**Hand-over after the visit: loader for turning cells**

The customer builds small turning cells and wants to stop loading the lathes by hand. He needs a two-axis linear gantry robot that stands beside the machines, takes parts from a conveyor, puts them in the chuck and carries them on to the next station, all in one vertical plane. He and two other integrators would take about 60 a year. It is a middle-priced product.

What it must do:
- Carry 20 kg, gripper included.
- Travel 1,900 mm along the cell and 950 mm vertically.
- Reach 2 m/s along, at 3 m/s², and 1 m/s vertically, at 4 m/s².
- Bring the tool face down to 850 mm above the floor or lower, and lift it to at least 1,500 mm.
- Return to a taught point within 0.3 mm.

What it must fit:
- A floor strip 3,100 mm long and 850 mm deep, moving parts included.
- 3,700 mm of headroom under the crane.
- 600 kg at most, for the forklift.
- His grippers, which have the ISO 9409-1-50-4-M6 pattern and need 24 V signals and 6 bar air at the tool.
- A separate cabinet with a 230 V AC supply. The two motors together may be rated at 1,750 W.
- A concrete floor, not quite level, with M12 anchors.

Conditions and safety:
- Two shifts, with coolant mist and fine chips in the air.
- No greasing by hand between yearly services.
- A power cut must not let the load fall.
- If the control fails at full speed, with the drive still pushing, each axis must be stopped mechanically at its end. Worn parts may be replaced after that, but the frame must survive.
- A fitter must be able to work on the vertical drive without the load coming down.

**Design reasoning**

**1. Loads that size the machine**

I estimate the carriage with both drives at 45 kg and the vertical ram at 36 kg. With the 20 kg payload, 101 kg moves along X and 56 kg along Z.

- X acceleration: 101 × 3 = 303 N.
- Z lifting: 56 × (9.81 + 4) = 773 N. Holding takes 549 N.
- X overrun: ½ × 101 × 2² = 202 J, plus about 40 J in the rotor and 76 J from a drive that keeps pushing. That is about 318 J. Over a 40 mm stroke the mean force is 7.9 kN. The carriage slows at 50 m/s² on average (v²/2s); I size for 78 m/s², which leaves room for the absorber's peak.

The overrun sizes the frame; normal work is far lighter.

**2. One beam, hung in front of two columns**

A cantilever from one column would free some floor. With 1,000 N at 1,900 mm, though, a 140 × 8 square tube sags 0.9 mm. On two columns 2,230 mm apart, the same tube sags 0.09 mm (FL³/48EI, I = 12 × 10⁶ mm⁴).

The beam can't sit between the columns. The 480 mm carriage sweeps 2,380 mm, and only 2,070 mm is clear. So the beam hangs on ribbed brackets and the carriage passes in front.

That puts the ram 212 mm ahead of the beam's centre and twists the beam. A closed tube twists about 0.00008 rad, or 0.1 mm at the lowered tool. An IPE 140 section has several hundred times less torsional stiffness.

The columns are 160 × 6 tube. In an overrun each takes about 4 kN at 1,800 mm, which gives about 40 MPa at the foot.

**3. A plain ram, since the headroom allows it**

A telescopic ram would be lower, but it adds a second guide and drive. A single 1,480 mm ram rises to 3,170 mm and its cable chain to about 3,290 mm, so the simple ram wins. It is 80 × 4 tube with a hardened slide on its back. The slide is 1,400 mm long: 950 travel, 292 between rollers, 66 over the wipers and 54 of overrun make 1,362 mm.

**4. Vee rollers in chips and mist**

Recirculating ball guides are more compact, but chips that pass their seals enter the ball channels. I use four 52 mm vee rollers on each axis, with sealed double-row bearings. Each has a housing with two felt wipers; one is fed with oil, and the other takes its oil from the rail. Eccentric studs (0.75 mm) set tooth play with one pair of rollers and preload with the other.

The X rack is cut into the underside of the upper rail, so rail and rack need only one alignment. Both rails bear on ground shoulders, which set the 160 mm gauge over the vees.

**5. Rack and pinion on both axes**

- A ball screw for X with 40 mm lead must turn at 3,000 rpm. With a 28 mm core and 2.3 m between bearings, it whips at about 1,460 rpm, even with both ends held rigidly.
- A belt would serve X, but on Z a broken belt drops the load.

Both axes use the same 27-tooth helical pinion, module 2, with 180 mm of travel a turn.

| | X | Z |
|---|---|---|
| Motor | 750 W, 2.39 N m | 1,000 W, 3.18 N m, brake |
| Reducer | 8:1 | 10:1, right-angle |
| Rated thrust | 634 N | 1,055 N |
| Needed | 303 N plus rotor and friction | 773 N plus rotor and friction |
| Motor speed at full travel speed | 5,333 rpm | 3,333 rpm |
| Peak torque / reducer's peak rating | 55 / 62 N m | 91 / 108 N m |

A 5:1 reducer would let the X motor run slower, but the load inertia would rise from 5 to 13 times the rotor's. The price of 8:1 is that torque falls off above 3,000 rpm. At 5,333 rpm, 750 W gives about 356 N, so the end of the ramp uses short-time overload.

The Z brake holds 6 × 10 / 0.0286 = 2,100 N, nearly four times the static load.

**6. Stopping a runaway**

A limit switch lies 3 mm past each end of travel and a hydraulic absorber 7 mm past.

- X: one 400 J absorber under each end of the beam, struck by a steel angle on the carriage. Buffered blocks meet the carriage in the last 9 mm of the stroke.
- Z down: two 100 J absorbers against an estimated 115 J.
- Z up: one 100 J absorber against about 91 J.

**7. A light carriage**

The carriage plate is 480 × 378 × 20 mm in aluminium 6061, about 9 kg as machined. In steel it would weigh about 25 kg and add a sixth to the moving mass. The studs stand on 41 mm hexagons to spread the rollers' tilting load over the aluminium.

**8. Lines, oil and access**

Seven lines enter at a connector on the left column. They rise inside it and reach the carriage through a tray and a chain of 155 mm bend radius. Tool signals and air continue through a 95 mm radius chain into the ram, to a socket near the tool.

A battery lubricator with 400 cm³ of oil feeds all eight roller housings and a felt pinion on each rack. The felt pinions come out at the front of the plate. A pin through slide and ram rests on the deck and holds the ram while its motor is off.

**Making 60 a year**

- *Frame:* laser-cut S235 plates and sawn tube, welded. Castings would need patterns, which 60 a year hardly pay for. Joint plates start at 15.88 or 25.4 mm and are ground to 15.5 or 25 mm after welding.
- *Beam and ram:* welded, stress-relieved and straightened, then their seats are milled and ground.
- *Rails, slide and racks:* C45 bar, induction-hardened and ground, each one length so that no joint passes under a roller.
- *Rollers:* 100Cr6, turned, hardened and ground. Studs are turned from 42CrMo4 hexagon bar.
- *Carriage plate and housings:* milled. The plate's stud and reducer bores are made in one set-up.
- *Deck, tray and brackets:* laser-cut and bent.
- *Pinion cover:* printed in PA12, as 60 don't pay for a mould.
- *Bought:* motors, reducers, pinions, bearings, absorbers, chains, switches, lubricator and connectors.

**Assembly**

1. Stand and level the columns on their corner screws, then anchor them.
2. Screw on the brackets; dowel and screw the beam to them.
3. Clamp the rails to their shoulders, screw them down and pin them.
4. Build the carriage on the bench and run it on from the beam's end.
5. Fit the X absorbers and stops.
6. Lower the ram through its rollers, leave it on the hoist and fit the lower stop.
7. Turn the pinions into mesh and set the eccentrics; add adapters and motors.
8. Fit the cover, tray, deck and chains, then the lines. Test the brake before the hoist comes off.

**Check against the brief**

- Travel 1,900 × 950 mm: met.
- Payload 20 kg: met by the drive figures above.
- Two shifts: not shown. The life of rollers, racks and gearing must be worked out from the customer's cycle.
- Speeds: met, within the motors' 6,000 rpm. Acceleration near top speed: to be tested on both axes. On Z about 950 N stands against 773 N, and the rotor and friction take most of the difference. On X, 356 N stands against 303 N plus about 61 N for the rotor, so the motor's short-time torque curve must cover the rest.
- Tool face: 740 to 1,690 mm above the floor. Met.
- Return within 0.3 mm: to be tested.
- Floor strip: about 2,780 mm long, with the X chain at its right end, and 680 mm deep without the cabinet's plug, for which 170 mm is left. Met.
- Headroom: about 3,290 mm. Met.
- Mass: estimated at 470 to 510 kg, to be weighed.
- Tool pattern, 24 V, air, 230 V and 1,750 W: met.
- Uneven floor: four levelling screws per column, each with 44 mm of lift. Met. In an X overrun each loaded anchor pulls about 9 kN, so the floor must be checked.
- Mist, chips and a year without greasing: to be tested.
- Power cut: met only while the Z brake itself works; it alone holds the load. X has no brake and may coast to its absorber.
- Overrun: absorber energy is met on X and on Z downward. Z upward isn't shown, with only 9% in hand on estimates: weigh the ram and get the rotor's inertia before release, or fit a stronger absorber. That the frame survives is to be tested; the columns see about 40 MPa. With the loaded ram fully down, an X overrun puts an estimated 13.9 kN on a lower Z roller, 2.5 times its bearing's static rating. The Z rollers must then be replaced and the X rollers checked. The gearing passes on the rotor's energy and the drive's push: on average about 83 N m on X and 109 N m on Z, and more at the absorbers' peak, over the peak ratings of 62 and 108. The reducers' emergency ratings must allow this, or larger ones are needed.
- Free fall: missed. If the brake itself fails, 56 kg over 950 mm brings 520 J, more than the two absorbers take. The brake test can't rule this out, so before release the ram must get a second, independent brake, which the model that follows doesn't have yet. Still to be worked out are where it grips the ram, its stopping force (holding alone takes 549 N) and its supply, as all six modules of the column's connector and all eight sockets of the carriage's signal box are taken.
- Work on the Z drive: met by the lock pin (549 N at 22 mm gives 240 MPa in hardened steel, far below yield), but only with the tool face about 970 or 1,650 mm above the floor. At any other height the ram must hang on a hoist.
- Price: not costed.

design.py (build123d, millimetres) builds the pieces and their assembly, and ends with product, the parts list, where each made piece names the folder of its shop programs. Its other words: bodies: what moves as one, the first standing still; joins: how the copies of a body hold; joints: a tree, each at 0 in the pose drawn; loops: pins that close a linkage; couples: gears, screws, belts and cables; cables: drawn only; order: each copy with the way it comes from, and how far; show: about six seconds of the product at work; stands: false if it is held, hung or bolted down; mounted: what a wall, door or bench holds; carries: the load of its use; yearly: how many are made in a year; spec: the ratings, loads, sizes and flows of such a product; drives: what moves each axis; tools: tool points with their payload. Part 1 of 4:

FILE: design.py
"""Two-axis linear gantry robot: vee-roller guides and helical rack drives, 1900 x 950 mm, 20 kg."""
import math
from collections import defaultdict

from build123d import *


UP, DOWN, RIGHT, LEFT, FRONT, BACK = (0, 0, 1), (0, 0, -1), (1, 0, 0), (-1, 0, 0), (0, -1, 0), (0, 1, 0)
STANDING, HANGING = (Align.CENTER, Align.CENTER, Align.MIN), (Align.CENTER, Align.CENTER, Align.MAX)


def grid(xs, ys):
    return [(x, y) for x in xs for y in ys]


def both(size, about=0):
    return (about - size, about + size)


def row(count, pitch):
    return [(k - (count - 1) / 2) * pitch for k in range(count)]


def polar(d, angles):
    return [(d / 2 * math.cos(math.radians(angle)), d / 2 * math.sin(math.radians(angle))) for angle in angles]


def bend_radius(t):
    return t if t < 4 else 1.5 * t


def heel_radius(t):
    return bend_radius(t) + t


# ---------------------------------------------------------------- sizes
# Stock sheet and plate
T1, T2, T3, T5, T6 = 0.91, 1.9, 3.04, 4.76, 6.35
T10, T13, T16, T25 = 9.53, 12.7, 15.88, 25.4
FACED_T, PAD_T = 15.5, 25  # the plates of the frame's bolted joints, as faced after welding
LEAD_IN = 0.5

# Metric screws: ISO 261 pitches, ISO 273 clearance holes, DIN 974 counterbores, ISO 10642 heads, ISO 7093 washers
PITCH = {4: 0.7, 5: 0.8, 6: 1, 8: 1.25, 12: 1.75, 16: 2}
CORE = {4: 3.3, 5: 4.2, 6: 5, 8: 6.8, 12: 10.2, 16: 14}
CLEAR = {4: 4.5, 5: 5.5, 6: 6.6, 8: 9, 12: 13.5, 16: 17.5}
COUNTERBORE = {4: 8, 5: 10, 6: 11, 8: 15}
COUNTERSINK = 2.24
RUN_OUT = 3
WASHER_T = 1.6

CARRIAGE_X, X_TRAVEL = -22, 1900
X_RANGE = both(X_TRAVEL / 2, -CARRIAGE_X)
Z_RANGE = (-830, 120)
TO_LIMIT, TO_ABSORBER = 3, 7

# Columns
SPAN = 2230
COLUMN_TOP = 1800
COLUMN, COLUMN_R = 160, 12
COLUMN_WALL = 6
BASE_W, BASE_D, BASE_R = 450, 660, 20
BASE_Y = -228
JACKS = grid(both(195), both(295))
JACK_D, JACK_L, JACK_SQUARE, JACK_CORNERS = 16, 60, 17, 22  # square-head set screws DIN 479
JACK_POINT, JACK_POINT_L = 12, 4
ANCHORS, ANCHOR_D = grid(both(195), both(245)), 14
GUSSET_D, GUSSET_H = 405, 610
GUSSET_LAND, GUSSET_RELIEF = 10, 90
GUSSET_X = 58
HEAD_W = 300
HEAD_GUSSET_W, HEAD_GUSSET_H = 68, 72
HEAD_GUSSET_Y = 62
HEAD_SCREWS = grid(both(120), both(32))
HEAD_DOWELS = grid(both(120), [0])
FRAME_DOWEL, FRAME_DOWEL_L = 10, 30
HEAD_BORE = 60  # cable way
INLET_Z, EARTH_Z = 400, 290  # base connector and earth screw
INLET_W, INLET_H, INLET_R = 35, 82, 3  # Han 16B panel cut-out
INLET_SCREWS = grid(both(16), both(51.5))  # Han 16B hole pattern
CONNECTOR_L, INSERT_L, MODULES = 93, 10, row(6, 13)
LUG_L, LUG_T, LUG_BARREL = 20, 1, 6  # DIN 46234 ring lug

# Beam and its brackets
BEAM_L = 2580
BEAM, BEAM_R = 140, 12
BEAM_Y, BEAM_Z = -192, 1905
BEAM_WALL = 8
PAD_W = 330
PAD_SCREWS = grid(both(143), both(48))
PAD_DOWELS, PAD_DOWEL_DEPTH = grid(both(143), [0]), 18
SLEEVE_D, SLEEVE_L = 32, 22
FOOT_Z = COLUMN_TOP + FACED_T
UPRIGHT_BACK = BEAM_Y + BEAM / 2 + PAD_T + FACED_T
RIB_D, RIB_H = 156, 138
RIB_X = 70

# Helical gearing
MODULE, PRESSURE_ANGLE, BACKLASH = 2, 20, 0.1
FLANK_DEPTH, ROOT_ANGLE = 1, 14.5  # a rack's ground flank ends that far under the pitch line; the steeper root clears grinding wheel and pinion tips
TEETH, FELT_TEETH = 27, 17
FEED = 180  # travel for each turn of a pinion
TOOTH_PITCH = FEED / TEETH
HELIX = math.acos(math.pi * MODULE / TOOTH_PITCH)
FLANK, ROOT_FLANK = (math.tan(math.radians(angle)) / math.cos(HELIX) for angle in (PRESSURE_ANGLE, ROOT_ANGLE))
PINION_R = TEETH * TOOTH_PITCH / math.tau
FELT_R = FELT_TEETH * TOOTH_PITCH / math.tau
PINION_W, PINION_BORE = 16, 16
RECESS_L, PINION_SINK = 3, 5.5
FELT_FOOT, FELT_W = 7, 12
NIPPLE_L, NIPPLE_Z = 14, 3

# X rails; heights count from the row of screws
RAIL_L = 2500  # rails and seats are each one length, milled in one pass, and end at the stops
RAIL_T = 20
RAIL_ROW = 63
RAIL_TIP, RAIL_HEEL = 17, 13
VEE_LAND = 4
RAIL_SCREWS, RAIL_SINK = grid(row(38, 66), [0]), 6.4
RAIL_DOWELS, RAIL_DOWEL = grid(row(4, 792), [0]), 6
SEAT_W, SEAT_T, SEAT_Y = 30, 12, -9  # a fillet weld along the inner edge, a flare weld along the outer
SHOULDER_H = 2  # the rail's ground heel bears on it, which sets the gauge
RELIEF_W, RELIEF_D = 2.5, 0.5  # at the foot of each ground shoulder
SEAT_TAP, SEAT_CORE = 8, 9.6  # blind, so that the drill stays out of the beam

# X stops and switch flags
STOP_X = 1263
STOP_W, STOP_H, STOP_D, STOP_R = 30, 84, 56, 4
STOP_FOOT_H, STOP_FOOT_D = 68, 17  # between the rail seats
STOP_SCREWS, STOP_GRIP = grid([0], both(10)), 30
STOP_BUFFERS = grid(both(25), [45])
BUFFER_D, BUFFER_L, BUFFER_TAP = 20, 20, 12
FLAG_L, FLAG_W, FLAG_T = 60, 16, 5
FLAG_SCREWS = grid(both(20), [0])

# Hydraulic shock absorbers with their lock nuts; "joules" is the rating for an emergency stroke
X_ABSORBER = dict(d=25, length=125, stroke=40, flats=30, nut=8, joules=400)
Z_ABSORBER = dict(d=14, length=80, stroke=20, flats=17, nut=5, joules=100)
ABSORBER_PITCH = 1.5
HOLDER_L, HOLDER_W, HOLDER_H, HOLDER_AXIS = 50, 70, 40, 19
HOLDER_ROWS, HOLDER_GRIP = both(22), 28
HOLDER_SCREWS, HOLDER_DOWELS = grid(both(16), HOLDER_ROWS), grid([0], HOLDER_ROWS)
HOLDER_NOSE, HOLDER_PIN = 5, 10  # how far an X absorber's body, and the dowels, stand out of it

# An angle on the carriage reaches under the beam, and strikes the X absorbers there
STRIKER_X, STRIKER_Z = -55, -84
STRIKER_L, STRIKER_D, STRIKER_H, STRIKER_T = 120, 127, 63.5, T13
STRIKER_SCREWS = grid(both(45), (28, 50))
X_HOLDERS = {side: STRIKER_X + side * ((X_TRAVEL + STRIKER_L + HOLDER_L) / 2 + TO_ABSORBER + X_ABSORBER["stroke"] + HOLDER_NOSE) for side in (-1, 1)}

# Vee rollers, on double-row angular contact bearings 3201 with circlips DIN 472
ROLLER_D, ROLLER_W = 52, 22
ROLLER_ROOT, ROLLER_LIP = 38, 28
ROLLER_REACH = 20  # from its axis to the rail's tip
BEARING_BORE, BEARING_D, BEARING_W = 12, 32, 15.9
BEARING_LAND = 18.5
INNER_FIT, OUTER_FIT = -0.01, 0.02  # ground seats: g6 under the clamped inner ring, N6 round the turning outer ring
SLIP = 0.03  # clearance of spigots
CLIP_D, CLIP_T, CLIP_GROOVE = 33.7, 1.2, 1.3
SPIGOT_D, SPIGOT_L = 20, 12.5
STUD_HEX, STUD_SHOULDER = 41, 17.5  # the hexagon is the stud's foot, and spreads the roller's tilting moment over the aluminium plate
ECCENTRIC = 0.75
STUD_TAP = 14.5
NOSE_THREAD, NOSE_PITCH, NOSE_L = 10, 1, 7.5
NOSE_RELIEF, NOSE_RELIEF_L = 8.4, 1.5
NOSE_KEY, NOSE_KEY_L = 5, 4.5
NOSE_PILOT, NOSE_PILOT_L = 5.1, 5.5
NOSE_SHORT = 0.2  # so that the washer clamps the inner ring

# Clamp discs and wiper housings of the rollers
DISC_D, DISC_T, DISC_SEAT = 43, 7, 44
HOUSING_L, HOUSING_BACK, HOUSING_R = {"X": 76, "Z": 70}, 30, 12
HOUSING_CAP, HOUSING_EDGE = 14, 1
HOUSING_MOUTH, HOUSING_WINDOW = -ROLLER_D / 2, 22
HOUSING_ROOM, HOUSING_ROOF = ROLLER_D + 4 * ECCENTRIC, 2
HOUSING_SCREWS, HOUSING_GRIP = grid(both(26.5), [20]), 17
RAIL_WAY_W, RAIL_WAY_D = 5, 7.5  # floor and depth of the vee through which the rail passes
SILL_L, SILL_H = 12, 12
WIPER_X, WIPER_T, WIPER_W, WIPER_H = 31, 4, 20, 13
WIPER_SLOT, WIPER_SLOT_L, WIPER_PRESS = 3.5, 23, 0.5
OIL_DUCT, OIL_X, OIL_Y, OIL_Z = 3, 30.5, 10, 10  # each felt has a duct from an M5 port
OIL_TAP = 6
FITTING_D, FITTING_L, FITTING_THREAD_L, FITTING_WAY = 9, 14, 5, 11

# Ram; places across it count from its middle, heights from the floor
RAM_X = 90
RAM, RAM_R = 80, 8
RAM_BOTTOM, RAM_TOP = 1570, 3050
RAM_WALL = 4
TOOL_T = 12
TOOL_PCD, TOOL_PIN = 50, 6  # ISO 9409-1-50-4-M6
TOOL_RECESS, TOOL_RECESS_L = 31.5, 6
TOOL_SCREWS = grid(both(TOOL_PCD / 8**0.5), both(TOOL_PCD / 8**0.5))
TUBE_BOTTOM = RAM_BOTTOM + TOOL_T
ENTRY_Z = 2875
SOCKET_Z = 1620
SOCKET_HOLE, SOCKET_L, SOCKET_FLANGE = 22, 12, 4
SOCKET_SCREWS = grid([0], both(15.5))
SOCKET_TERMINAL, TOOL_LANE = 6, 4

# Slide, rack, flags and stops on the ram's back
SLIDE_L, SLIDE_W, SLIDE_T = 1400, 76, 14
SLIDE_Z = 2315
Z_SEAT_W, Z_SEAT_T = 54, 8
SPINE_W, SPINE_H, SPINE_GROOVE = 16, 2, 2.5  # a ground rib on the seat lines up the slide
FENCE_W, FENCE_H = 4, 2  # and one on the slide the rack
RACK_L, RACK_BACK, RACK_HEEL = SLIDE_L, 8, 16
RACK_GAP = 2  # to the carriage plate
RACK_SCREWS = grid(row(11, 132), [0])
RACK_DOWELS = grid(row(4, 456), [0])
SLIDE_SCREWS, SLIDE_SINK = [(x, y) for x, _ in RACK_SCREWS for y in both(20)], 5.5
Z_FLAGS, Z_TRACK = (-443, 614), 21
SLIDE_FLAG_SCREWS = [(x + middle, Z_TRACK) for middle in Z_FLAGS for x, _ in FLAG_SCREWS]
LOCKS, LOCK_D, LOCK_L, LOCK_HOLE = grid((-248, 432), [20]), 8, 80, 8.2  # a pin through slide and ram lies on the deck, and holds the ram while its motor is off
Z_STOPS = {1: 1608, -1: 3018}  # the faces that meet the absorbers, by the way they look
Z_STOP_W, Z_STOP_L = Z_SEAT_W, 56
Z_STOP_BASE, Z_STOP_NOSE = 12, 20
Z_STOP_SCREWS = grid(both(18.5), [7.5])  # close behind that face, far from the edge on which the stop would tip
Z_CATCH_X, Z_CATCH_W, Z_CATCH_L, Z_CATCH_T = -9, 36, 50, RAM_TOP - Z_STOPS[-1]
Z_CATCH_TIP, Z_CATCH_GAP = 10, 16
Z_CATCH_SCREWS = grid([0], (8, 23))
Z_SEAT_STOPS = [(Z_STOPS[side] - side * back - SLIDE_Z, middle + x) for side, middle, screws in ((1, 0, Z_STOP_SCREWS), (-1, Z_CATCH_X, Z_CATCH_SCREWS)) for x, back in screws]
Z_SEAT_TAPS = {4: SLIDE_FLAG_SCREWS, 5: SLIDE_SCREWS, 6: RACK_SCREWS, 8: Z_SEAT_STOPS}

# Carriage; places on its plate count from the middle of the X rollers
PLATE_W, PLATE_T, PLATE_R = 480, 20, 3
PLATE_BOTTOM, PLATE_TOP = -145, 233
RAIL_GAP = 6
PLATE_BACK = BEAM_Y - BEAM / 2 - SEAT_T - RAIL_T - RAIL_GAP
PLATE_FRONT = PLATE_BACK - PLATE_T
RAM_Y = PLATE_FRONT - RACK_GAP - RAIL_T - SLIDE_T - Z_SEAT_T - RAM / 2
X_STANDOFF = RAIL_GAP + RAIL_T / 2
Z_STANDOFF = RACK_GAP + RAIL_T + SLIDE_T / 2
X_STUDS = grid(both(200), both(RAIL_ROW + RAIL_TIP + ROLLER_REACH))
Z_STUDS = grid(both(SLIDE_W / 2 + ROLLER_REACH, RAM_X), (-90, 202))
X_HOUSING_SCREWS = [(x + u, y + math.copysign(v, y)) for x, y in X_STUDS for u, v in HOUSING_SCREWS]
Z_HOUSING_SCREWS = [(x + math.copysign(v, x - RAM_X), y + u) for x, y in Z_STUDS for u, v in HOUSING_SCREWS]
X_PITCH_LINE = RAIL_ROW - RAIL_HEEL + MODULE
Z_PITCH_LINE = RAM_X - RACK_HEEL + MODULE
X_DRIVE = (-150, X_PITCH_LINE - PINION_R)
Z_DRIVE = (Z_PITCH_LINE - PINION_R, 125)  # its reducer draws out over the rack
DRIVE_POCKET, DRIVE_REACH = 87, 16  # from a reducer's seat to its rack
DRIVE_SINK = {"X": PLATE_T + RAIL_GAP - DRIVE_REACH, "Z": PLATE_T + RACK_GAP - DRIVE_REACH}
X_FELT, FELT_WINDOW = (22, X_PITCH_LINE - FELT_R), 42  # it draws out through the plate's front
Z_FELT = (Z_PITCH_LINE - FELT_R, -20)
PLATE_TAP, DEEP_TAP, EDGE_TAP = 11, 14.3, 15
CABLE_WAY, CABLE_WAY_D = (-143, 100), 20
HOSE_WAYS, HOSE_WAY_D = {"X": (1, 140), "Z": (-7, 130)}, 6.8  # to the felt pinions
Z_OIL_WAYS = [(x + math.copysign(OIL_Y, x - RAM_X), y - OIL_X) for x, y in Z_STUDS]
HOSE_D, GROOVE_X, GROOVE_TOP, GROOVE_D = 4, 100, 112, 5  # one hose passes the rails sunk in a groove
GROOVE_SCREWS = grid([GROOVE_X + 7.5], both(36))  # their washers keep it there
EARTH_AT = (-12, 222)
DOWN_ABSORBERS = both((Z_CATCH_W + Z_CATCH_GAP) / 4, RAM_X + Z_CATCH_X)  # in the upper edge, and the upward one in the lower edge
ABSORBER_MOUTH, ABSORBER_THREAD_L, UP_TAP, DOWN_TAP = 14.5, 32, 77, 59  # their seats
TYPE_AT, TYPE_W, TYPE_H = (185, -17), 95, 56

# Guards of both pinions, and the carriers on which the felt pinions come out once the cover is off
GUARD_X, GUARD_W, GUARD_H, GUARD_FOOT = 211, 90, 34, 24
GUARD_NECK, GUARD_STEP = 66, 21
GUARD_SCREWS = grid(both(30), [15])
COVER_XS, COVER_YS, COVER_H, COVER_WALL = (-14, 47), (-50, 165), 25.5, 2.5
COVER_SCREWS = [(8, 2), (14, 70)]
CARRIER_L, CARRIER_W, CARRIER_R, CARRIER_SCREW = 46, 20, 7, 27
CARRIER_PLAY, CARRIER_TRAVEL = 0.6, 30

# Servo motors with a 19 shaft: X is a flat type with 100 flange, 95 pilot and 115 bolt circle; Z has 80, 70 and 90
MOTOR, MOTOR_FLANGE, ENCODER = {"X": 100, "Z": 80}, 8, 80
MOTOR_PILOT, MOTOR_PCD, MOTOR_BOLT = {"X": 95, "Z": 70}, {"X": 115, "Z": 90}, {"X": 6, "Z": 5}
MOTOR_CORNER = {"X": 14, "Z": 6}
MOTOR_SHAFT, MOTOR_SHAFT_L = 19, 35
ROTOR_D = {"X": 62, "Z": 42}
MOTOR_SCREWS = {axis: polar(d, range(45, 360, 90)) for axis, d in MOTOR_PCD.items()}
STATOR_L = {"X": 48, "Z": 80}
BRAKE_L, ENCODER_L = 34, 24
MOTOR_L = {"X": STATOR_L["X"], "Z": STATOR_L["Z"] + BRAKE_L}
PLUG_X, PLUG_SEAT, POWER_PLUG_Z = 14, 6, {"X": -35, "Z": -45}
PLUG_RISE, PLUG_L = 12, 18
POWER_PLUG, ENCODER_PLUG = 17, 12  # M17 and M12

# Planetary reducers of size 64: 64 pilot, eight M4 on 79, output flange to ISO 9409-1-31.5. In front, X has a spur stage and Z a bevel stage
REDUCER_PILOT, REDUCER_RIM, REDUCER_FLANGE = 64, 86, 4
REDUCER_HOLES = polar(79, [22.5 + 45 * k for k in range(-4, 4)])
REDUCER_SCREWS = {"X": REDUCER_HOLES[:5] + REDUCER_HOLES[7:], "Z": REDUCER_HOLES[1:-1]}  # that stage covers two of the holes
OUTPUT_D, OUTPUT_L, OUTPUT_PCD, OUTPUT_TAP = 40, 19.5, 31.5, 8
OUTPUT_DOWEL, *OUTPUT_SCREWS = polar(OUTPUT_PCD, range(0, 360, 45))
OUTPUT_PIN, OUTPUT_PIN_L = 5, 12
PLANETS_L, BEVEL_Z, BEVEL_REACH = 46, -84, 90
SPUR_RISE, SPUR_REACH, SPUR_W = 33, 82, 12
HUB_L = MOTOR_SHAFT_L + 4
ADAPTER_L, ADAPTER_GRIP, ADAPTER_TAP, ADAPTER_SCREWS = 20, 6, 15, polar(54, range(45, 360, 90))
RING_GEAR = 52
PLANET_RATIO, INPUT_RATIO = {"X": 4, "Z": 5}, 2
RATIO = {axis: ratio * INPUT_RATIO for axis, ratio in PLANET_RATIO.items()}
SPUR_D = 2 * SPUR_RISE / (1 + INPUT_RATIO)

# Switches and their box, behind the plate
SWITCH_D, SWITCH_L, SWITCH_PITCH = 8, 45, 26
SWITCH_GAP, SWITCH_HOLE = 1.2, 8.5
X_SWITCH_X, X_TRACK = 142, 115  # the right limit; the left limit and the reference ride on the deck's tongue
BEAM_FLAG = (X_SWITCH_X + (X_TRAVEL + FLAG_L) / 2 + TO_LIMIT, PLATE_BACK + X_TRACK)
Z_LIMITS = [SLIDE_Z - BEAM_Z + flag + end + side * (FLAG_L / 2 + TO_LIMIT) for side, flag, end in zip((1, -1), Z_FLAGS, Z_RANGE[::-1])]
Z_SWITCHES = grid([RAM_X + Z_TRACK], (Z_LIMITS[0] - SWITCH_PITCH, *Z_LIMITS))  # reference (met on the way up), upper limit, lower limit
SHELF_W, SHELF_D, SHELF_H = 36, 128, 46
SHELF_Z, SHELF_SCREWS = 92, grid(both(10), [36])
BOX_AT, BOX_T = (-76, 197), 30
BOX_SCREWS = grid(both(26), [0])
BOX_PORTS, BOX_PLUG_L = grid(row(4, 26), both(14)), 22
TRUNK_PORT, TOOL_PORT = 1, 7
PORT_THREADS = [12 if k in (TRUNK_PORT, TOOL_PORT) else 8 for k in range(len(BOX_PORTS))]

# The lubricator feeds two roller housings itself, and the other six and both felt pinions through two distributors
OILER_AT, OILER, OILER_BASE, OILER_GRIP = (198, 188), 72, 50, 22
OILER_SCREWS = [(29, -29), (-29, 29)]
CARTRIDGE_D, CARTRIDGE_L = 70, 115
SPLITTERS, SPLITTER, SPLITTER_T = {"upper": (-70, 140), "lower": (66, -120.5)}, 40, 30
SPLITTER_SCREWS, SPLITTER_PITCH, SPLITTER_INLET = grid([0], both(14)), 10, 23

# Deck; depths count from the plate's front
DECK_D, DECK_LIP = 392, 28
DECK_HALF = PLATE_W / 2 - heel_radius(T5)
SKIRT_END, SKIRT_FLAT, SKIRT_RELIEF = 175, 30, 6
SKIRT_H, SKIRT_LOW = 65, 28
DECK_SCREWS = grid((-215, -130, 122, 215), [PLATE_T / 2])
POST_SCREWS = grid((-45, 0), [PLATE_T / 2])
STAND_X, STAND_POSTS, STAND_BAR = 225, (193, 320), 16
STAND_PLATE = (208, 252), (183, 378)
GROMMET_HOLE = 32
DROP_X, RISER_Y, LOOM_Z = 190, 48, 200  # where the cables go down, up and along
CLEAT_L, CLEAT_W, CLEAT_H = 16, 52, 41  # clamps that hold them clear of the tray
CLEAT_SCREWS, CLEAT_GRIP = grid([0], both(21)), 21
NOTCH_W, NOTCH_D, NOTCH_R = 50, 22, 4  # round the downward absorbers
LOCK_STOW = (-70, 150)

# Tray
TRAY_L, TRAY_W, TRAY_H = 2600, 165, 98
TRAY_Y, TRAY_Z = -19.5, 1984
TRAY_HOLE, TRAY_HOLE_PITCH = 12, 65
TRAY_LIP, TRAY_SCREW = 40, 24
TRAY_JOINT, TRAY_OUTER = 325, 890  # places of the inner and outer brackets
LONG_SIDE, SHORT_SIDE = TRAY_L / 2 - TRAY_JOINT, 2 * TRAY_JOINT  # each wall is three lengths that suit the brake
ARM_W, ARM_H = 110, 100
ARM_L = TRAY_Y + TRAY_W / 2 - BEAM_Y - BEAM / 2
ARM_WINDOW, WINDOW_D, WINDOW_H, WINDOW_R = 52, 135, 45, 8
ARM_SCREWS, ARM_DROPS = both(40), (46, 86)
ARM_TAPS = grid(ARM_SCREWS, (ARM_L - TRAY_W + TRAY_SCREW, ARM_L - TRAY_SCREW))

# The deck's tongue slopes down into the tray, and holds a switch toward each wall: the left limit in front, the reference behind
TONGUE_W, TONGUE_LEG, TONGUE_L, TONGUE_ANGLE = 114, 15, 130, 20
TONGUE_FOOT, TONGUE_OUT = 38, 10  # the level part, and how far it reaches past the deck's edge
TONGUE_SCREWS = grid([-27], both((TONGUE_W - TONGUE_LEG) / 2))
EAR_W, EAR_DROP = 22, 28
TONGUE_SLOPE = Pos(0, 0, -bend_radius(T3)) * Rot(0, TONGUE_ANGLE, 0)  # about the middle of its bend
EAR_HOLE = TONGUE_SLOPE * Pos(TONGUE_L - EAR_W / 2, 0, -EAR_DROP)
TRAY_FLAG_Z = round(BEAM_Z + PLATE_TOP + T5 + EAR_HOLE.position.Z - TRAY_Z)
LEFT_FLAG = round(PLATE_W / 2 + TONGUE_OUT + EAR_HOLE.position.X - (X_TRAVEL + FLAG_L) / 2 - TO_LIMIT)
TRAY_FLAGS = {1: LEFT_FLAG, -1: LEFT_FLAG + SWITCH_PITCH}  # by the way they look
TRAY_FLAG_SCREWS = [(side * (middle + TRAY_JOINT + LONG_SIDE / 2) + x, TRAY_FLAG_Z) for side, middle in TRAY_FLAGS.items() for x, _ in FLAG_SCREWS]

# Cables from the base to the carriage: their diameters, by bundle and place in it
LINES = {(0, -1): 8, (0, 0): 6, (0, 1): 6, (0, 1.75): 4, (1, -1): 6, (1, 0): 6, (1, 1): 8}
LANES, LANE_PITCH, RISER_PITCH = both(53.5, TRAY_Y), 8, 9
RISERS = [(slot * RISER_PITCH, both(RISER_PITCH / 2)[bundle], d) for (bundle, slot), d in LINES.items()]
X_LINES = [(LANES[bundle] - TRAY_Y + slot * LANE_PITCH, d) for (bundle, slot), d in LINES.items()]
Z_LINES = grid(both(TOOL_LANE), [6])

# Energy chains; "meet" is the pin that is closed last, "end" how far the moving pivot stands ahead of the fixed one
# An X link spans two pairs of stays
X_CHAIN = dict(width=150, height=42, cheek=8, pitch=91, stays=2, radius=155, links=16, meet=11, end=-42, screws=TRAY_W / 2 - TRAY_SCREW, lines=X_LINES)
Z_CHAIN = dict(width=65, height=30, cheek=7, pitch=50, stays=1, radius=95, links=19, meet=19, end=295, screws=17, lines=Z_LINES)
STAY_W, STAY_T, STAY_SINK = 22, 3, 3
LINK_LUG = 4  # on each pin; it stops the next link at the straight and at the bend radius
LINK_SAG, LINK_PLAY = 0.2, 0.5  # degrees of play at those two stops
END_L, END_BASE, END_SCREWS = 62, 8, (30, 50)
Z_CHAIN_X, Z_CHAIN_Y = 5, -356
LOOM_XS = (Z_CHAIN_X + TOOL_LANE + LANE_PITCH, CABLE_WAY[0] + LANE_PITCH / 2)  # where the two bundles turn toward the plate
CLEATS = [(100, LANES[0], 0), (LOOM_XS[0], -120, 90), (100, LANES[1], 180), (-60, LANES[1], 180), (LOOM_XS[1], -120, 270)]
X_ANCHOR, Z_ANCHOR = 290, 2645  # the fixed pivots
LONG_SIDE_SCREWS = [side * (LONG_SIDE / 2 - x) for side in (-1, 1) for x in (ARM_SCREWS[1], *both(ARM_SCREWS[1], TRAY_OUTER - TRAY_JOINT))]
SHORT_SIDE_SCREWS = [side * x for side in (-1, 1) for x in (TRAY_JOINT + ARM_SCREWS[0], *(X_ANCHOR - u for u in END_SCREWS))]

# Post and hanger of the Z chain; the post's depths count from the plate's front, its heights from its foot
POST_Z = BEAM_Z + PLATE_TOP + T5 + T6
POST_W, POST_H = 68, 800
POST_FOOT = [(-56, 0), (55, 0), (55, NOTCH_D), (105, NOTCH_D), (105, 200), (-8, 200), (-56, 95)]
POST_BOLTS = grid((17, 77), (125, 180))
POST_CHEEK = [(15, 0), (77, 0), (77, 115), (-12, 245), (-12, POST_H), (-46, POST_H), (-46, 200), (15, 110)]
POST_KNEE = 80
POST_WAY = 40  # round the grommet in the deck
WEB_BOTTOM = 275
WEB_SCREWS = grid(both(Z_CHAIN["screws"]), [Z_ANCHOR - POST_Z - u for u in END_SCREWS])
HANGER_W, HANGER_ARM, HANGER_TOP = 84, 68, 58
HANGER_NECK = 17
HANGER_REACH = RAM_Y - RAM / 2 - Z_CHAIN_Y + 2 * Z_CHAIN["radius"] + Z_CHAIN["height"] / 2 + T5
TAB_L, TAB_H, TAB_R = 46, 44, 8
TAB_SCREWS = grid([-10], both(11))
HANGER_SCREWS = grid(both(Z_CHAIN["screws"], RAM_X - RAM / 2 - Z_CHAIN_X), [Z_ANCHOR + Z_CHAIN["end"] - ENTRY_Z - u for u in END_SCREWS])

# Ratings of the axes; at top speed the motors turn 5333 and 3333 rpm, and above 3000 rpm their torque falls off
EFFICIENCY = 0.95
MOTOR_TORQUE = {"X": 2.39, "Z": 3.18}
ACCELERATION = {"X": 3000, "Z": 4000}
SPEED = {"X": 2000, "Z": 1000}
PICK, PLACE, GRIP_TIME = (-500, -600), (500, -300), 0.4  # X and Z of the two stations of the work cycle, and the seconds spent at each
ROLL_STEP = 20
THRUST = {axis: round(MOTOR_TORQUE[axis] * RATIO[axis] * EFFICIENCY * 1000 / PINION_R) for axis in "XZ"}


# ---------------------------------------------------------------- features
def face(origin, z=UP, x=None):
    return Plane(origin, x_dir=x or (BACK if z in (LEFT, RIGHT) else RIGHT), z_dir=z)


def spots(points, height, way=UP):
    """Mouths of holes, or seats of screws, on a level face that looks the given way."""
    return [face((x, y, height), way).location for x, y in points]


def on(place, others):
    return [place * other for other in others]


def shifted(points, by):
    return [(x + by[0], y + by[1]) for x, y in points]


def drilled(mouths, d, depth):
    with Locations(mouths):
        Cylinder(d / 2, depth, align=HANGING, mode=Mode.SUBTRACT)


def tapped(mouths, d, depth):
    """Blind threads, with the tap drill's run-out."""
    drilled(mouths, d, depth)
    drilled(mouths, CORE[d], depth + RUN_OUT)


def countersunk(mouths, d):
    with Locations(mouths):
        Cone(d / 8, d / 2, 3 * d / 8, align=HANGING, mode=Mode.SUBTRACT)


def rod(d, z0, z1, at=(0, 0), mode=Mode.ADD):
    with Locations((*at, z0)):
        Cylinder(d / 2, z1 - z0, align=STANDING, mode=mode)


def brick(xs, ys, zs, mode=Mode.ADD):
    with Locations((xs[0], ys[0], zs[0])):
        Box(xs[1] - xs[0], ys[1] - ys[0], zs[1] - zs[0], align=Align.MIN, mode=mode)


def rims(part, d, *heights):
    """The round edges of that diameter at those heights."""
    return [e for e in part.edges().filter_by(GeomType.CIRCLE) if abs(2 * e.radius - d) < 0.001 and any(abs(e.arc_center.Z - z) < 0.001 for z in heights)]


def outline(points, plane=Plane.XY):
    clockwise = sum(a[0] * b[1] - a[1] * b[0] for a, b in zip(points, points[1:] + points[:1])) < 0
    with BuildSketch(plane) as sketch:
        Polygon(*(points[::-1] if clockwise else points), align=None)
    return sketch.sketch


def rounded(width, height, radius, z=0, at=(0, 0)):
    with BuildSketch(Plane.XY.offset(z)) as sketch:
        with Locations(at):
            RectangleRounded(width, height, radius)
    return sketch.sketch


def tube_section(size, wall, radius, plane):
    with BuildSketch(plane) as sketch:
        RectangleRounded(size, size, radius)
        RectangleRounded(size - 2 * wall, size - 2 * wall, radius - wall, mode=Mode.SUBTRACT)
    return sketch.sketch


def angle_section(leg_x, leg_y, t, plane):
    """Sheet bent square; the heel lies at the origin."""
    with BuildSketch(plane) as sketch:
        Polygon((0, 0), (leg_x, 0), (leg_x, t), (t, t), (t, leg_y), (0, leg_y), align=None)
        fillet(sketch.vertices().sort_by_distance((t, t, 0))[0], bend_radius(t))
        fillet(sketch.vertices().sort_by_distance((0, 0, 0))[0], heel_radius(t))
    return sketch.sketch


def gusset_section(width, height, land, relief):
    with BuildSketch() as sketch:
        Polygon((0, 0), (width, 0), (width, land), (land, height), (0, height), align=None)
        Circle(relief, mode=Mode.SUBTRACT)
    return sketch.sketch


def vee(tip, thickness):
    """The corners of a 90 degree running edge, from the seat upward."""
    flank = (thickness - VEE_LAND) / 2
    root = tip - math.copysign(flank, tip)
    return [(root, 0), (tip, flank), (tip, thickness - flank), (root, thickness)]


def rack_teeth(length, heel):
    """Cuts right-hand teeth with relieved roots into the edge at y = -heel; each end falls in the middle of a gap."""
    line, slant = MODULE - heel, math.tan(HELIX)
    wall = [(TOOTH_PITCH / 4 - min(depth, FLANK_DEPTH) * FLANK - max(depth - FLANK_DEPTH, 0) * ROOT_FLANK, line + depth) for depth in (-1.1 * MODULE, FLANK_DEPTH, 1.25 * MODULE)]
    gap = [(-x, y) for x, y in wall] + wall[::-1]
    comb = [(middle - slant * (RAIL_T / 2 + 1) + x, y) for middle in row(round(length / TOOTH_PITCH) + 3, TOOTH_PITCH) for x, y in gap]
    comb += [(comb[-1][0], -heel - MODULE), (comb[0][0], -heel - MODULE)]
    extrude(outline(comb, Plane.XY.offset(-1)), (RAIL_T + 2) / math.cos(HELIX), dir=(math.sin(HELIX), 0, math.cos(HELIX)), mode=Mode.SUBTRACT)


def pinion_teeth(teeth, z, width):
    """Adds a left-hand involute wheel; at height z one tooth points along x."""
    pitch_r = teeth * TOOTH_PITCH / math.tau
    base_r, root_r, tip_r = pitch_r / math.hypot(1, FLANK), pitch_r - 1.25 * MODULE, pitch_r + MODULE

    def point(radius, tooth, side):
        roll = math.sqrt(max(radius / base_r, 1) ** 2 - 1)
        half = (TOOTH_PITCH / 2 - BACKLASH) / (2 * pitch_r) + FLANK - math.atan(FLANK) - roll + math.atan(roll)
        angle = tooth * math.tau / teeth + side * half
        return (radius * math.cos(angle), radius * math.sin(angle))

    radii = [root_r, *(base_r + (tip_r - base_r) * share for share in (0.12, 0.4, 0.7, 1))]
    with BuildSketch(Plane.XY.offset(z)) as sketch:
        with BuildLine():
            for k in range(teeth):
                Spline(*[point(r, k, -1) for r in radii])
                RadiusArc(point(tip_r, k, -1), point(tip_r, k, 1), -tip_r)
                Spline(*[point(r, k, 1) for r in radii[::-1]])
                Line(point(root_r, k, 1), point(root_r, k + 1, -1))
        make_face()
    add(Solid.extrude_linear_with_rotation(sketch.sketch.face(), (0, 0, z), (0, 0, width), -math.degrees(width * math.tan(HELIX) / pitch_r)))


# ---------------------------------------------------------------- columns
def make_base_plate():
    with BuildPart() as part:
        extrude(rounded(BASE_W, BASE_D, BASE_R), T16)
        drilled(spots(JACKS, T16), JACK_D, T16)
        drilled(spots(ANCHORS, T16), ANCHOR_D, T16)
    return part.part


def make_column():
    with BuildPart() as part:
        extrude(tube_section(COLUMN, COLUMN_WALL, COLUMN_R, Plane.XY), COLUMN_TOP - T16)
    return part.part


COLUMN_INLET = face((0, COLUMN / 2, INLET_Z), BACK).location
COLUMN_EARTH = face((0, COLUMN / 2, EARTH_Z), BACK, UP).location


def make_cable_column():
    with BuildPart() as part:
        add(make_column())
        extrude(COLUMN_INLET * rounded(INLET_W, INLET_H, INLET_R), -COLUMN_WALL, mode=Mode.SUBTRACT)
        drilled(on(COLUMN_INLET, spots(INLET_SCREWS, 0)), 4, COLUMN_WALL)
        drilled([COLUMN_EARTH], 6, COLUMN_WALL)
    return part.part


def make_foot_gusset():
    with BuildPart() as part:
        extrude(gusset_section(GUSSET_D, GUSSET_H, GUSSET_LAND, GUSSET_RELIEF), T13)
    return part.part


def make_head_plate():
    with BuildPart() as part:
        extrude(rounded(HEAD_W, COLUMN, 4), FACED_T)
        drilled(spots([(0, 0)], FACED_T), HEAD_BORE, FACED_T)
        drilled(spots(HEAD_SCREWS, FACED_T), CLEAR[12], FACED_T)
        drilled(spots(HEAD_DOWELS, FACED_T), FRAME_DOWEL, FACED_T)
    return part.part


def make_head_gusset():
    with BuildPart() as part:
        extrude(gusset_section(HEAD_GUSSET_W, HEAD_GUSSET_H, 6, 10), T10)
    return part.part


def make_bracket_foot():
    with BuildPart() as part:
        brick(both(HEAD_W / 2), (UPRIGHT_BACK, COLUMN / 2), (0, FACED_T))
        fillet(part.edges().filter_by(Axis.Z).group_by(Axis.Y)[-1], 4)
        drilled(spots([(0, 0)], FACED_T), HEAD_BORE, FACED_T)
        drilled(spots(HEAD_SCREWS, FACED_T), 12, FACED_T)
        drilled(spots(HEAD_DOWELS, FACED_T), FRAME_DOWEL, FACED_T)
    return part.part


def make_bracket_upright():
    with BuildPart() as part:
        brick(both(PAD_W / 2), (FOOT_Z - BEAM_Z, BEAM / 2), (0, FACED_T))
        fillet(part.edges().filter_by(Axis.Z), 4)
        drilled(spots(PAD_SCREWS, FACED_T), CLEAR[16], FACED_T)
        drilled(spots(PAD_DOWELS, FACED_T), FRAME_DOWEL, FACED_T)
    return part.part


def make_bracket_rib():
    with BuildPart() as part:
        extrude(gusset_section(RIB_D, RIB_H, 18, 14), T10)
    return part.part


def make_bolt_sleeve():
    with BuildPart() as part:
        rod(SLEEVE_D, 0, SLEEVE_L)
        chamfer(rims(part, SLEEVE_D, 0, SLEEVE_L), LEAD_IN)
        rod(CLEAR[16], 0, SLEEVE_L, mode=Mode.SUBTRACT)
    return part.part


# ---------------------------------------------------------------- beam, rails and tray
BEAM_STOP_HOLES = [face((x, -BEAM / 2, z), FRONT).location for x in both(STOP_X) for _, z in STOP_SCREWS]
ARM_PLACES = (-TRAY_OUTER, -TRAY_JOINT, TRAY_JOINT, TRAY_OUTER)
BEAM_ARM_HOLES = [face((middle + x, BEAM / 2, TRAY_Z - BEAM_Z - drop), BACK).location for middle in ARM_PLACES for x, drop in grid(ARM_SCREWS, ARM_DROPS)]
BEAM_FLAG_HOLES = on(Pos(0, -BEAM_Y, 0), spots(shifted(FLAG_SCREWS, BEAM_FLAG), BEAM / 2))
BEAM_HOLDERS = [face((x, 0, -BEAM / 2), DOWN, (-side, 0, 0)).location for side, x in X_HOLDERS.items()]
BEAM_HOLDER_HOLES, BEAM_HOLDER_DOWELS = ([holder * spot for holder in BEAM_HOLDERS for spot in spots(points, 0)] for points in (HOLDER_SCREWS, HOLDER_DOWELS))


def make_beam():
    with BuildPart() as part:
        extrude(tube_section(BEAM, BEAM_WALL, BEAM_R, Plane.YZ), BEAM_L / 2, both=True)
        drilled(BEAM_STOP_HOLES + BEAM_ARM_HOLES + BEAM_HOLDER_HOLES, 8, BEAM_WALL)
        drilled(BEAM_HOLDER_DOWELS, FRAME_DOWEL, BEAM_WALL)
        drilled(BEAM_FLAG_HOLES, 4, BEAM_WALL)
    return part.part


def make_beam_pad():
    with BuildPart() as part:
        extrude(rounded(PAD_W, BEAM, 4), PAD_T)
        drilled(spots(PAD_SCREWS, PAD_T), 16, PAD_T)
        drilled(spots(PAD_DOWELS, PAD_T), FRAME_DOWEL, PAD_DOWEL_DEPTH)
    return part.part


def wheel_relief(length, y, side, z):
    """A groove along x, on that side of a shoulder at y."""
    brick(both(length / 2), sorted((y, y + side * RELIEF_W)), (z - RELIEF_D, z), Mode.SUBTRACT)


def make_rail_seat():
    with BuildPart() as part:
        brick(both(RAIL_L / 2), both(SEAT_W / 2, SEAT_Y), (0, SEAT_T))
        brick(both(RAIL_L / 2), (SEAT_Y - SEAT_W / 2, -RAIL_HEEL), (0, SEAT_T + SHOULDER_H))
        wheel_relief(RAIL_L, -RAIL_HEEL, 1, SEAT_T)
        drilled(spots(RAIL_SCREWS, SEAT_T), 6, SEAT_TAP)
        drilled(spots(RAIL_SCREWS, SEAT_T), CORE[6], SEAT_CORE)
        drilled(spots(RAIL_DOWELS, SEAT_T), RAIL_DOWEL, SEAT_CORE)
    return part.part


def rail_holes(screws, dowels):
    drilled(spots(screws, RAIL_T), CLEAR[6], RAIL_T)
    drilled(spots(screws, RAIL_T), COUNTERBORE[6], RAIL_SINK)
    drilled(spots(dowels, RAIL_T), RAIL_DOWEL, RAIL_T)


RAIL_SECTION = [(-RAIL_HEEL, 0), *vee(RAIL_TIP, RAIL_T), (-RAIL_HEEL, RAIL_T)]


def make_vee_rail():
    with BuildPart() as part:
        extrude(outline(RAIL_SECTION, Plane.YZ), RAIL_L / 2, both=True)
        rail_holes(RAIL_SCREWS, RAIL_DOWELS)
    return part.part


def make_vee_rack():
    with BuildPart() as part:
        add(make_vee_rail())
        rack_teeth(RAIL_L, RAIL_HEEL)
    return part.part


STOP_BUFFER_HOLES = [face((-STOP_W / 2, y, z), LEFT).location for y, z in STOP_BUFFERS]


def make_x_stop():
    with BuildPart() as part:
        extrude(rounded(STOP_W, STOP_FOOT_H, STOP_R), STOP_FOOT_D)
        extrude(rounded(STOP_W, STOP_H, STOP_R, STOP_FOOT_D), STOP_D - STOP_FOOT_D)
        drilled(spots(STOP_SCREWS, STOP_D), CLEAR[8], STOP_D)
        drilled(spots(STOP_SCREWS, STOP_D), COUNTERBORE[8], STOP_D - STOP_GRIP)
        tapped(STOP_BUFFER_HOLES, 6, BUFFER_TAP)
    return part.part


HOLDER_MOUTH = face((HOLDER_L / 2, 0, HOLDER_AXIS), RIGHT).location


def make_absorber_holder():
    with BuildPart() as part:
        Box(HOLDER_L, HOLDER_W, HOLDER_H, align=STANDING)
        drilled([HOLDER_MOUTH], X_ABSORBER["d"], HOLDER_L)
        drilled(spots(HOLDER_SCREWS, HOLDER_H), CLEAR[8], HOLDER_H)
        drilled(spots(HOLDER_SCREWS, HOLDER_H), COUNTERBORE[8], HOLDER_H - HOLDER_GRIP)
        drilled(spots(HOLDER_DOWELS, HOLDER_H), FRAME_DOWEL, HOLDER_H)
    return part.part


STRIKER_HOLES = [face((x, STRIKER_T, z), BACK).location for x, z in STRIKER_SCREWS]


def make_striker():
    """Lies on its back: the long leg runs along y."""
    with BuildPart() as part:
        brick(both(STRIKER_L / 2), (0, STRIKER_D), (0, STRIKER_T))
        brick(both(STRIKER_L / 2), (0, STRIKER_T), (0, STRIKER_H))
        drilled(STRIKER_HOLES, CLEAR[8], STRIKER_T)
    return part.part


def make_flag():
    with BuildPart() as part:
        Box(FLAG_L, FLAG_W, FLAG_T, align=STANDING)
        drilled(spots(FLAG_SCREWS, FLAG_T), CLEAR[4], FLAG_T)
        countersunk(spots(FLAG_SCREWS, FLAG_T), 4 * COUNTERSINK)
    return part.part


def make_tray_bracket():
    """Lies on its back: the arm runs along y, the leg along z."""
    with BuildPart() as part:
        extrude(angle_section(ARM_L, ARM_H, T6, Plane.YZ), ARM_W / 2, both=True)
        with BuildPart(mode=Mode.SUBTRACT) as window:
            brick(both(ARM_WINDOW / 2), (-10, WINDOW_D), (-10, WINDOW_H))
            fillet(window.edges().filter_by(Axis.X, reverse=True), WINDOW_R)
        drilled(spots(ARM_TAPS, T6), 5, T6)
        drilled([face((x, T6, z), BACK).location for x, z in grid(ARM_SCREWS, ARM_DROPS)], CLEAR[8], T6)
    return part.part


def tray_side(length, screws, flags=()):
    with BuildPart() as part:
        extrude(angle_section(TRAY_LIP, TRAY_H, T2, Plane.YZ), length / 2, both=True)
        drilled([face((x, T2, TRAY_H / 2), BACK).location for x in row(round(length / TRAY_HOLE_PITCH), TRAY_HOLE_PITCH)], TRAY_HOLE, T2)
        drilled(spots(grid(screws, [TRAY_SCREW]), T2), CLEAR[5], T2)
        for x, z in flags:
            drilled([face((x, T2, z), BACK).location], CLEAR[4], T2)
    return part.part


def make_long_tray_side():
    return tray_side(LONG_SIDE, LONG_SIDE_SCREWS, TRAY_FLAG_SCREWS)


def make_short_tray_side():
    return tray_side(SHORT_SIDE, SHORT_SIDE_SCREWS)


# ---------------------------------------------------------------- carriage
SPLITTER_TAPS = [spot for middle in SPLITTERS.values() for spot in shifted(SPLITTER_SCREWS, middle)]
UNIT_TAPS = shifted(BOX_SCREWS, BOX_AT) + shifted(OILER_SCREWS, OILER_AT) + SPLITTER_TAPS
GUARD_TAPS = [(side * (GUARD_X + v), u) for side in (-1, 1) for u, v in GUARD_SCREWS]
CARRIER_TAPS = shifted([X_FELT, Z_FELT], (-CARRIER_SCREW, 0))
FRONT_TAPS = {4: Z_HOUSING_SCREWS + COVER_SCREWS}
BACK_TAPS = {4: X_HOUSING_SCREWS, 5: shifted(SHELF_SCREWS, (X_SWITCH_X, SHELF_Z)) + UNIT_TAPS + GUARD_TAPS, 6: [*GROOVE_SCREWS, EARTH_AT]}
EDGE_HOLES = [face((x, PLATE_TOP, z), BACK).location for x, z in sorted(DECK_SCREWS + POST_SCREWS)]
DEEP_HOLES = spots([(STRIKER_X + x, STRIKER_Z - drop) for x, drop in STRIKER_SCREWS], 0, DOWN)
UP_SEAT = face((RAM_X, PLATE_BOTTOM, PLATE_T / 2), FRONT).location
DOWN_SEATS = [face((x, PLATE_TOP, PLATE_T / 2), BACK).location for x in DOWN_ABSORBERS]
ABSORBER_SEATS = (([UP_SEAT], UP_TAP), (DOWN_SEATS, DOWN_TAP))

def carrier_slots():
    """The X carrier lifts straight out; the Z carrier first slides out from under the ram."""
    return [rounded(length + CARRIER_PLAY, CARRIER_W + CARRIER_PLAY, CARRIER_R, PLATE_T, (x + (CARRIER_W - length) / 2, y))
            for (x, y), length in ((X_FELT, CARRIER_L), (Z_FELT, CARRIER_L + CARRIER_TRAVEL))]


def make_carriage_plate():
    with BuildPart() as part:
        brick(both(PLATE_W / 2), (PLATE_BOTTOM, PLATE_TOP), (0, PLATE_T))
        fillet(part.edges().filter_by(Axis.Z), PLATE_R)
        # roller studs: a bored seat with a lead-in, and the recess of the clamp disc behind it
        drilled(spots(X_STUDS + Z_STUDS, PLATE_T), SPIGOT_D, PLATE_T)
        drilled(spots(X_STUDS, PLATE_T) + spots(Z_STUDS, 0, DOWN), DISC_SEAT, DISC_T)
        chamfer(rims(part, SPIGOT_D, 0, PLATE_T), LEAD_IN)
        # reducers
        drilled(spots([X_DRIVE], PLATE_T), DRIVE_POCKET, DRIVE_SINK["X"])
        drilled(spots([Z_DRIVE], 0, DOWN), DRIVE_POCKET, DRIVE_SINK["Z"])
        drilled(spots([X_DRIVE, Z_DRIVE], PLATE_T), REDUCER_PILOT, PLATE_T)
        countersunk(spots([X_DRIVE], PLATE_T - DRIVE_SINK["X"]) + spots([Z_DRIVE], DRIVE_SINK["Z"], DOWN), REDUCER_PILOT + 2 * LEAD_IN)
        drilled(spots(shifted(REDUCER_SCREWS["X"], X_DRIVE) + shifted(REDUCER_SCREWS["Z"], Z_DRIVE), PLATE_T), 4, PLATE_T)
        # felt carriers and oil hoses
        for slot in carrier_slots():
            extrude(slot, -T10, mode=Mode.SUBTRACT)
        drilled(spots([X_FELT], PLATE_T), FELT_WINDOW, PLATE_T)
        drilled(spots(CARRIER_TAPS, PLATE_T), 6, PLATE_T)
        drilled(spots(HOSE_WAYS.values(), PLATE_T), HOSE_WAY_D, PLATE_T)
        drilled(spots(Z_OIL_WAYS, PLATE_T), FITTING_WAY, PLATE_T)
        with BuildSketch():
            SlotCenterPoint((GROOVE_X, PLATE_BOTTOM), (GROOVE_X, GROOVE_TOP), HOSE_D)
        extrude(amount=GROOVE_D, mode=Mode.SUBTRACT)
        # shock absorbers and striker
        tapped(DEEP_HOLES, 8, DEEP_TAP)
        for mouths, depth in ABSORBER_SEATS:
            drilled(mouths, ABSORBER_MOUTH, depth - ABSORBER_THREAD_L)
            drilled(mouths, Z_ABSORBER["d"], depth)
            drilled(mouths, Z_ABSORBER["d"] - ABSORBER_PITCH, depth + RUN_OUT)
        # switches, cable way and fixings
        drilled(spots(Z_SWITCHES, PLATE_T), SWITCH_D, PLATE_T)
        drilled(spots([CABLE_WAY], PLATE_T), CABLE_WAY_D, PLATE_T)
        for d, points in FRONT_TAPS.items():
            tapped(spots(points, PLATE_T), d, PLATE_TAP)
        for d, points in BACK_TAPS.items():
            tapped(spots(points, 0, DOWN), d, PLATE_TAP)
        tapped(EDGE_HOLES, 6, EDGE_TAP)
    return part.part


ROLLER_APEX = ROLLER_REACH - VEE_LAND / 2
ROLLER_GROOVE = [(d / 2, side * (d / 2 - ROLLER_APEX)) for d, side in ((ROLLER_D, -1), (ROLLER_ROOT, -1), (ROLLER_ROOT, 1), (ROLLER_D, 1))]


def make_vee_roller():
    with BuildPart() as part:
        low, high = both(ROLLER_W / 2)
        revolve(outline([(ROLLER_LIP / 2, low), (ROLLER_D / 2, low), *ROLLER_GROOVE, (ROLLER_D / 2, high), (ROLLER_LIP / 2, high)], Plane.XZ), Axis.Z)
        rod(BEARING_D - OUTER_FIT, -BEARING_W / 2, high, mode=Mode.SUBTRACT)
        rod(CLIP_D, BEARING_W / 2, BEARING_W / 2 + CLIP_GROOVE, mode=Mode.SUBTRACT)
        chamfer(rims(part, ROLLER_D, low, high) + rims(part, BEARING_D - OUTER_FIT, high), LEAD_IN)
    return part.part


def stud_heights(standoff):
    """Top of the hexagon, the bearing's shoulder and the nose."""
    return standoff - ROLLER_W / 2 - 0.5, standoff - BEARING_W / 2, standoff + BEARING_W / 2 - NOSE_SHORT


def roller_stud(standoff):
    """With its clamp screw eased, a key in its own socket, through the housing's window, turns the eccentric either way."""
    collar, shoulder, nose = stud_heights(standoff)
    with BuildPart() as part:
        with BuildSketch():
            RegularPolygon(STUD_HEX / 2, 6, major_radius=False)
        extrude(amount=collar)
        rod(SPIGOT_D - SLIP, -SPIGOT_L, 0)
        rod(STUD_SHOULDER, collar, shoulder, (ECCENTRIC, 0))
        rod(BEARING_BORE + INNER_FIT, shoulder, nose, (ECCENTRIC, 0))
        rod(NOSE_RELIEF, nose, nose + NOSE_RELIEF_L, (ECCENTRIC, 0))
        rod(NOSE_THREAD, nose + NOSE_RELIEF_L, nose + NOSE_L, (ECCENTRIC, 0))
        chamfer(rims(part, SPIGOT_D - SLIP, -SPIGOT_L) + rims(part, BEARING_BORE + INNER_FIT, nose) + rims(part, NOSE_THREAD, nose + NOSE_L), LEAD_IN)
        tapped(spots([(0, 0)], -SPIGOT_L, DOWN), 8, STUD_TAP)
        drilled(spots([(ECCENTRIC, 0)], nose + NOSE_L), NOSE_PILOT, NOSE_PILOT_L)
        extrude(Pos(ECCENTRIC, 0, 0) * hexagon(NOSE_KEY, nose + NOSE_L), -NOSE_KEY_L, mode=Mode.SUBTRACT)
    return part.part


def make_x_stud():
    return roller_stud(X_STANDOFF)


def make_z_stud():
    return roller_stud(Z_STANDOFF)


def make_clamp_disc():
    with BuildPart() as part:
        rod(DISC_D, 0, DISC_T)
        chamfer(rims(part, DISC_D, 0, DISC_T), LEAD_IN)
        rod(CLEAR[8], 0, DISC_T, mode=Mode.SUBTRACT)
        countersunk(spots([(0, 0)], DISC_T), 8 * COUNTERSINK)
    return part.part


# A housing serves either way up, so it has an oil port at each end; the hose goes to one of them
OIL_PORTS = {"X": [face((side * HOUSING_L["X"] / 2, OIL_Y, OIL_Z), (side, 0, 0)).location for side in (-1, 1)],
             "Z": spots(grid(both(OIL_X), [OIL_Y]), 0, DOWN)}
OIL_PORT_L = {"X": OIL_TAP + RUN_OUT, "Z": Z_STANDOFF + OIL_DUCT / 2}
OIL_DUCTS = {axis: [face((x, HOUSING_MOUTH + WIPER_H, z), FRONT).location for x in both(WIPER_X)] for axis, z in (("X", OIL_Z), ("Z", Z_STANDOFF))}
OIL_DUCT_L = OIL_Y - HOUSING_MOUTH - WIPER_H


def housing_plan(axis, sill):
    with BuildSketch() as sketch:
        with Locations((0, HOUSING_BACK)):
            Rectangle(HOUSING_L[axis], HOUSING_BACK - HOUSING_MOUTH + sill, align=(Align.CENTER, Align.MAX))
        fillet(sketch.vertices().group_by(Axis.Y)[-1], HOUSING_R)
    return sketch.sketch


def roller_housing(axis, standoff, sill):
    """A cap over the roller, open toward the rail at -y, with a slot for an oiled felt wiper at each end."""
    top, mouth = standoff + HOUSING_CAP, HOUSING_MOUTH
    with BuildPart() as part:
        extrude(housing_plan(axis, 0), top)
        chamfer(part.edges().group_by(Axis.Z)[-1], HOUSING_EDGE)
        if sill:
            extrude(housing_plan(axis, sill), SILL_H)
        rod(HOUSING_ROOM, 0, top - HOUSING_ROOF, mode=Mode.SUBTRACT)
        brick(both(HOUSING_ROOM / 2), (mouth - sill, 0), (0, top - HOUSING_ROOF), Mode.SUBTRACT)
        rod(HOUSING_WINDOW, 0, top, mode=Mode.SUBTRACT)
        way = [(mouth + depth, standoff + side * (RAIL_WAY_W / 2 + RAIL_WAY_D - depth)) for depth, side in ((0, -1), (RAIL_WAY_D, -1), (RAIL_WAY_D, 1), (0, 1))]
        extrude(outline(way, Plane.YZ), HOUSING_L[axis], both=True, mode=Mode.SUBTRACT)
        with BuildSketch(Plane.XZ.offset(-mouth)):
            with Locations(grid(both(WIPER_X), [standoff])):
                SlotOverall(WIPER_SLOT_L, WIPER_SLOT, rotation=90)
        extrude(amount=-WIPER_H, mode=Mode.SUBTRACT)
        drilled(spots(HOUSING_SCREWS, top), CLEAR[4], top)
        drilled(spots(HOUSING_SCREWS, top), COUNTERBORE[4], top - HOUSING_GRIP)
        drilled(OIL_DUCTS[axis], OIL_DUCT, OIL_DUCT_L)
        drilled(OIL_PORTS[axis], CORE[5], OIL_PORT_L[axis])
        drilled(OIL_PORTS[axis], 5, OIL_TAP)
    return part.part


def make_x_roller_housing():
    return roller_housing("X", X_STANDOFF, 0)


def make_z_roller_housing():
    """A sill at each end reaches under the slide, and keeps fingers out of the channel beside the rack."""
    return roller_housing("Z", Z_STANDOFF, SILL_L)


def make_wiper():
    depth = ROLLER_D / 2 - ROLLER_REACH - WIPER_PRESS
    with BuildPart() as part:
        brick((0, WIPER_H), both(WIPER_W / 2), (0, WIPER_T))
        extrude(outline([(0, -VEE_LAND / 2 - depth), (depth, -VEE_LAND / 2), (depth, VEE_LAND / 2), (0, VEE_LAND / 2 + depth)]), WIPER_T, mode=Mode.SUBTRACT)
    return part.part


def make_finger_guard():
    """One at each end of the carriage shuts the tunnel between plate, rails and beam."""
    with BuildPart() as part:
        extrude(angle_section(GUARD_FOOT, GUARD_STEP, T2, Plane.YZ), GUARD_W / 2, both=True)
        brick(both(GUARD_NECK / 2), (0, T2), (GUARD_STEP, GUARD_H))
        drilled(spots(GUARD_SCREWS, T2), CLEAR[5], T2)
    return part.part


def make_pinion_cover():
    """Lies over the Z pinion and both felt carriers, open toward the rack."""
    (left, right), (low, high), room = COVER_XS, COVER_YS, COVER_H - COVER_WALL
    with BuildPart() as part:
        brick(COVER_XS, COVER_YS, (0, COVER_H))
        fillet(part.edges().filter_by(Axis.Z).group_by(Axis.X)[0], COVER_WALL)
        chamfer(part.edges().group_by(Axis.Z)[-1], LEAD_IN)
        brick((left + COVER_WALL, right), (low + COVER_WALL, high - COVER_WALL), (0, room), Mode.SUBTRACT)
        rod(2 * (PINION_R + 2 * MODULE), 0, room, Z_DRIVE, Mode.SUBTRACT)
        for screw in COVER_SCREWS:
            rod(14, 0, room, screw)
        drilled(spots(COVER_SCREWS, COVER_H), CLEAR[4], COVER_H)
        drilled(spots(COVER_SCREWS, COVER_H), COUNTERBORE[4], COVER_H - HOUSING_GRIP)
    return part.part


def make_felt_carrier():
    with BuildPart() as part:
        extrude(rounded(CARRIER_L, CARRIER_W, CARRIER_R, at=((CARRIER_L - CARRIER_W) / 2, 0)), T10)
        drilled(spots([(0, 0)], T10), 6, T10)
        drilled(spots([(CARRIER_SCREW, 0)], T10), CLEAR[6], T10)
        countersunk(spots([(CARRIER_SCREW, 0)], T10), 6 * COUNTERSINK)
    return part.part


def make_switch_bracket():
    with BuildPart() as part:
        extrude(angle_section(SHELF_D, SHELF_H, T3, Plane.YZ), SHELF_W / 2, both=True)
        drilled(spots([(0, X_TRACK)], T3), SWITCH_HOLE, T3)
        drilled([face((x, T3, z), BACK).location for x, z in SHELF_SCREWS], CLEAR[5], T3)
    return part.part


def make_type_plate():
    with BuildPart() as part:
        extrude(rounded(TYPE_W, TYPE_H, 2), T1)
    return part.part


DECK_GROMMETS = [*grid([DROP_X], [y - PLATE_FRONT for y in LANES]), (Z_CHAIN_X, RISER_Y)]
DECK_HOLES = DECK_SCREWS + POST_SCREWS + POST_BOLTS + grid([STAND_X], STAND_POSTS)
DECK_TONGUE = Pos(PLATE_W / 2 + TONGUE_OUT, TRAY_Y - PLATE_FRONT, T5)
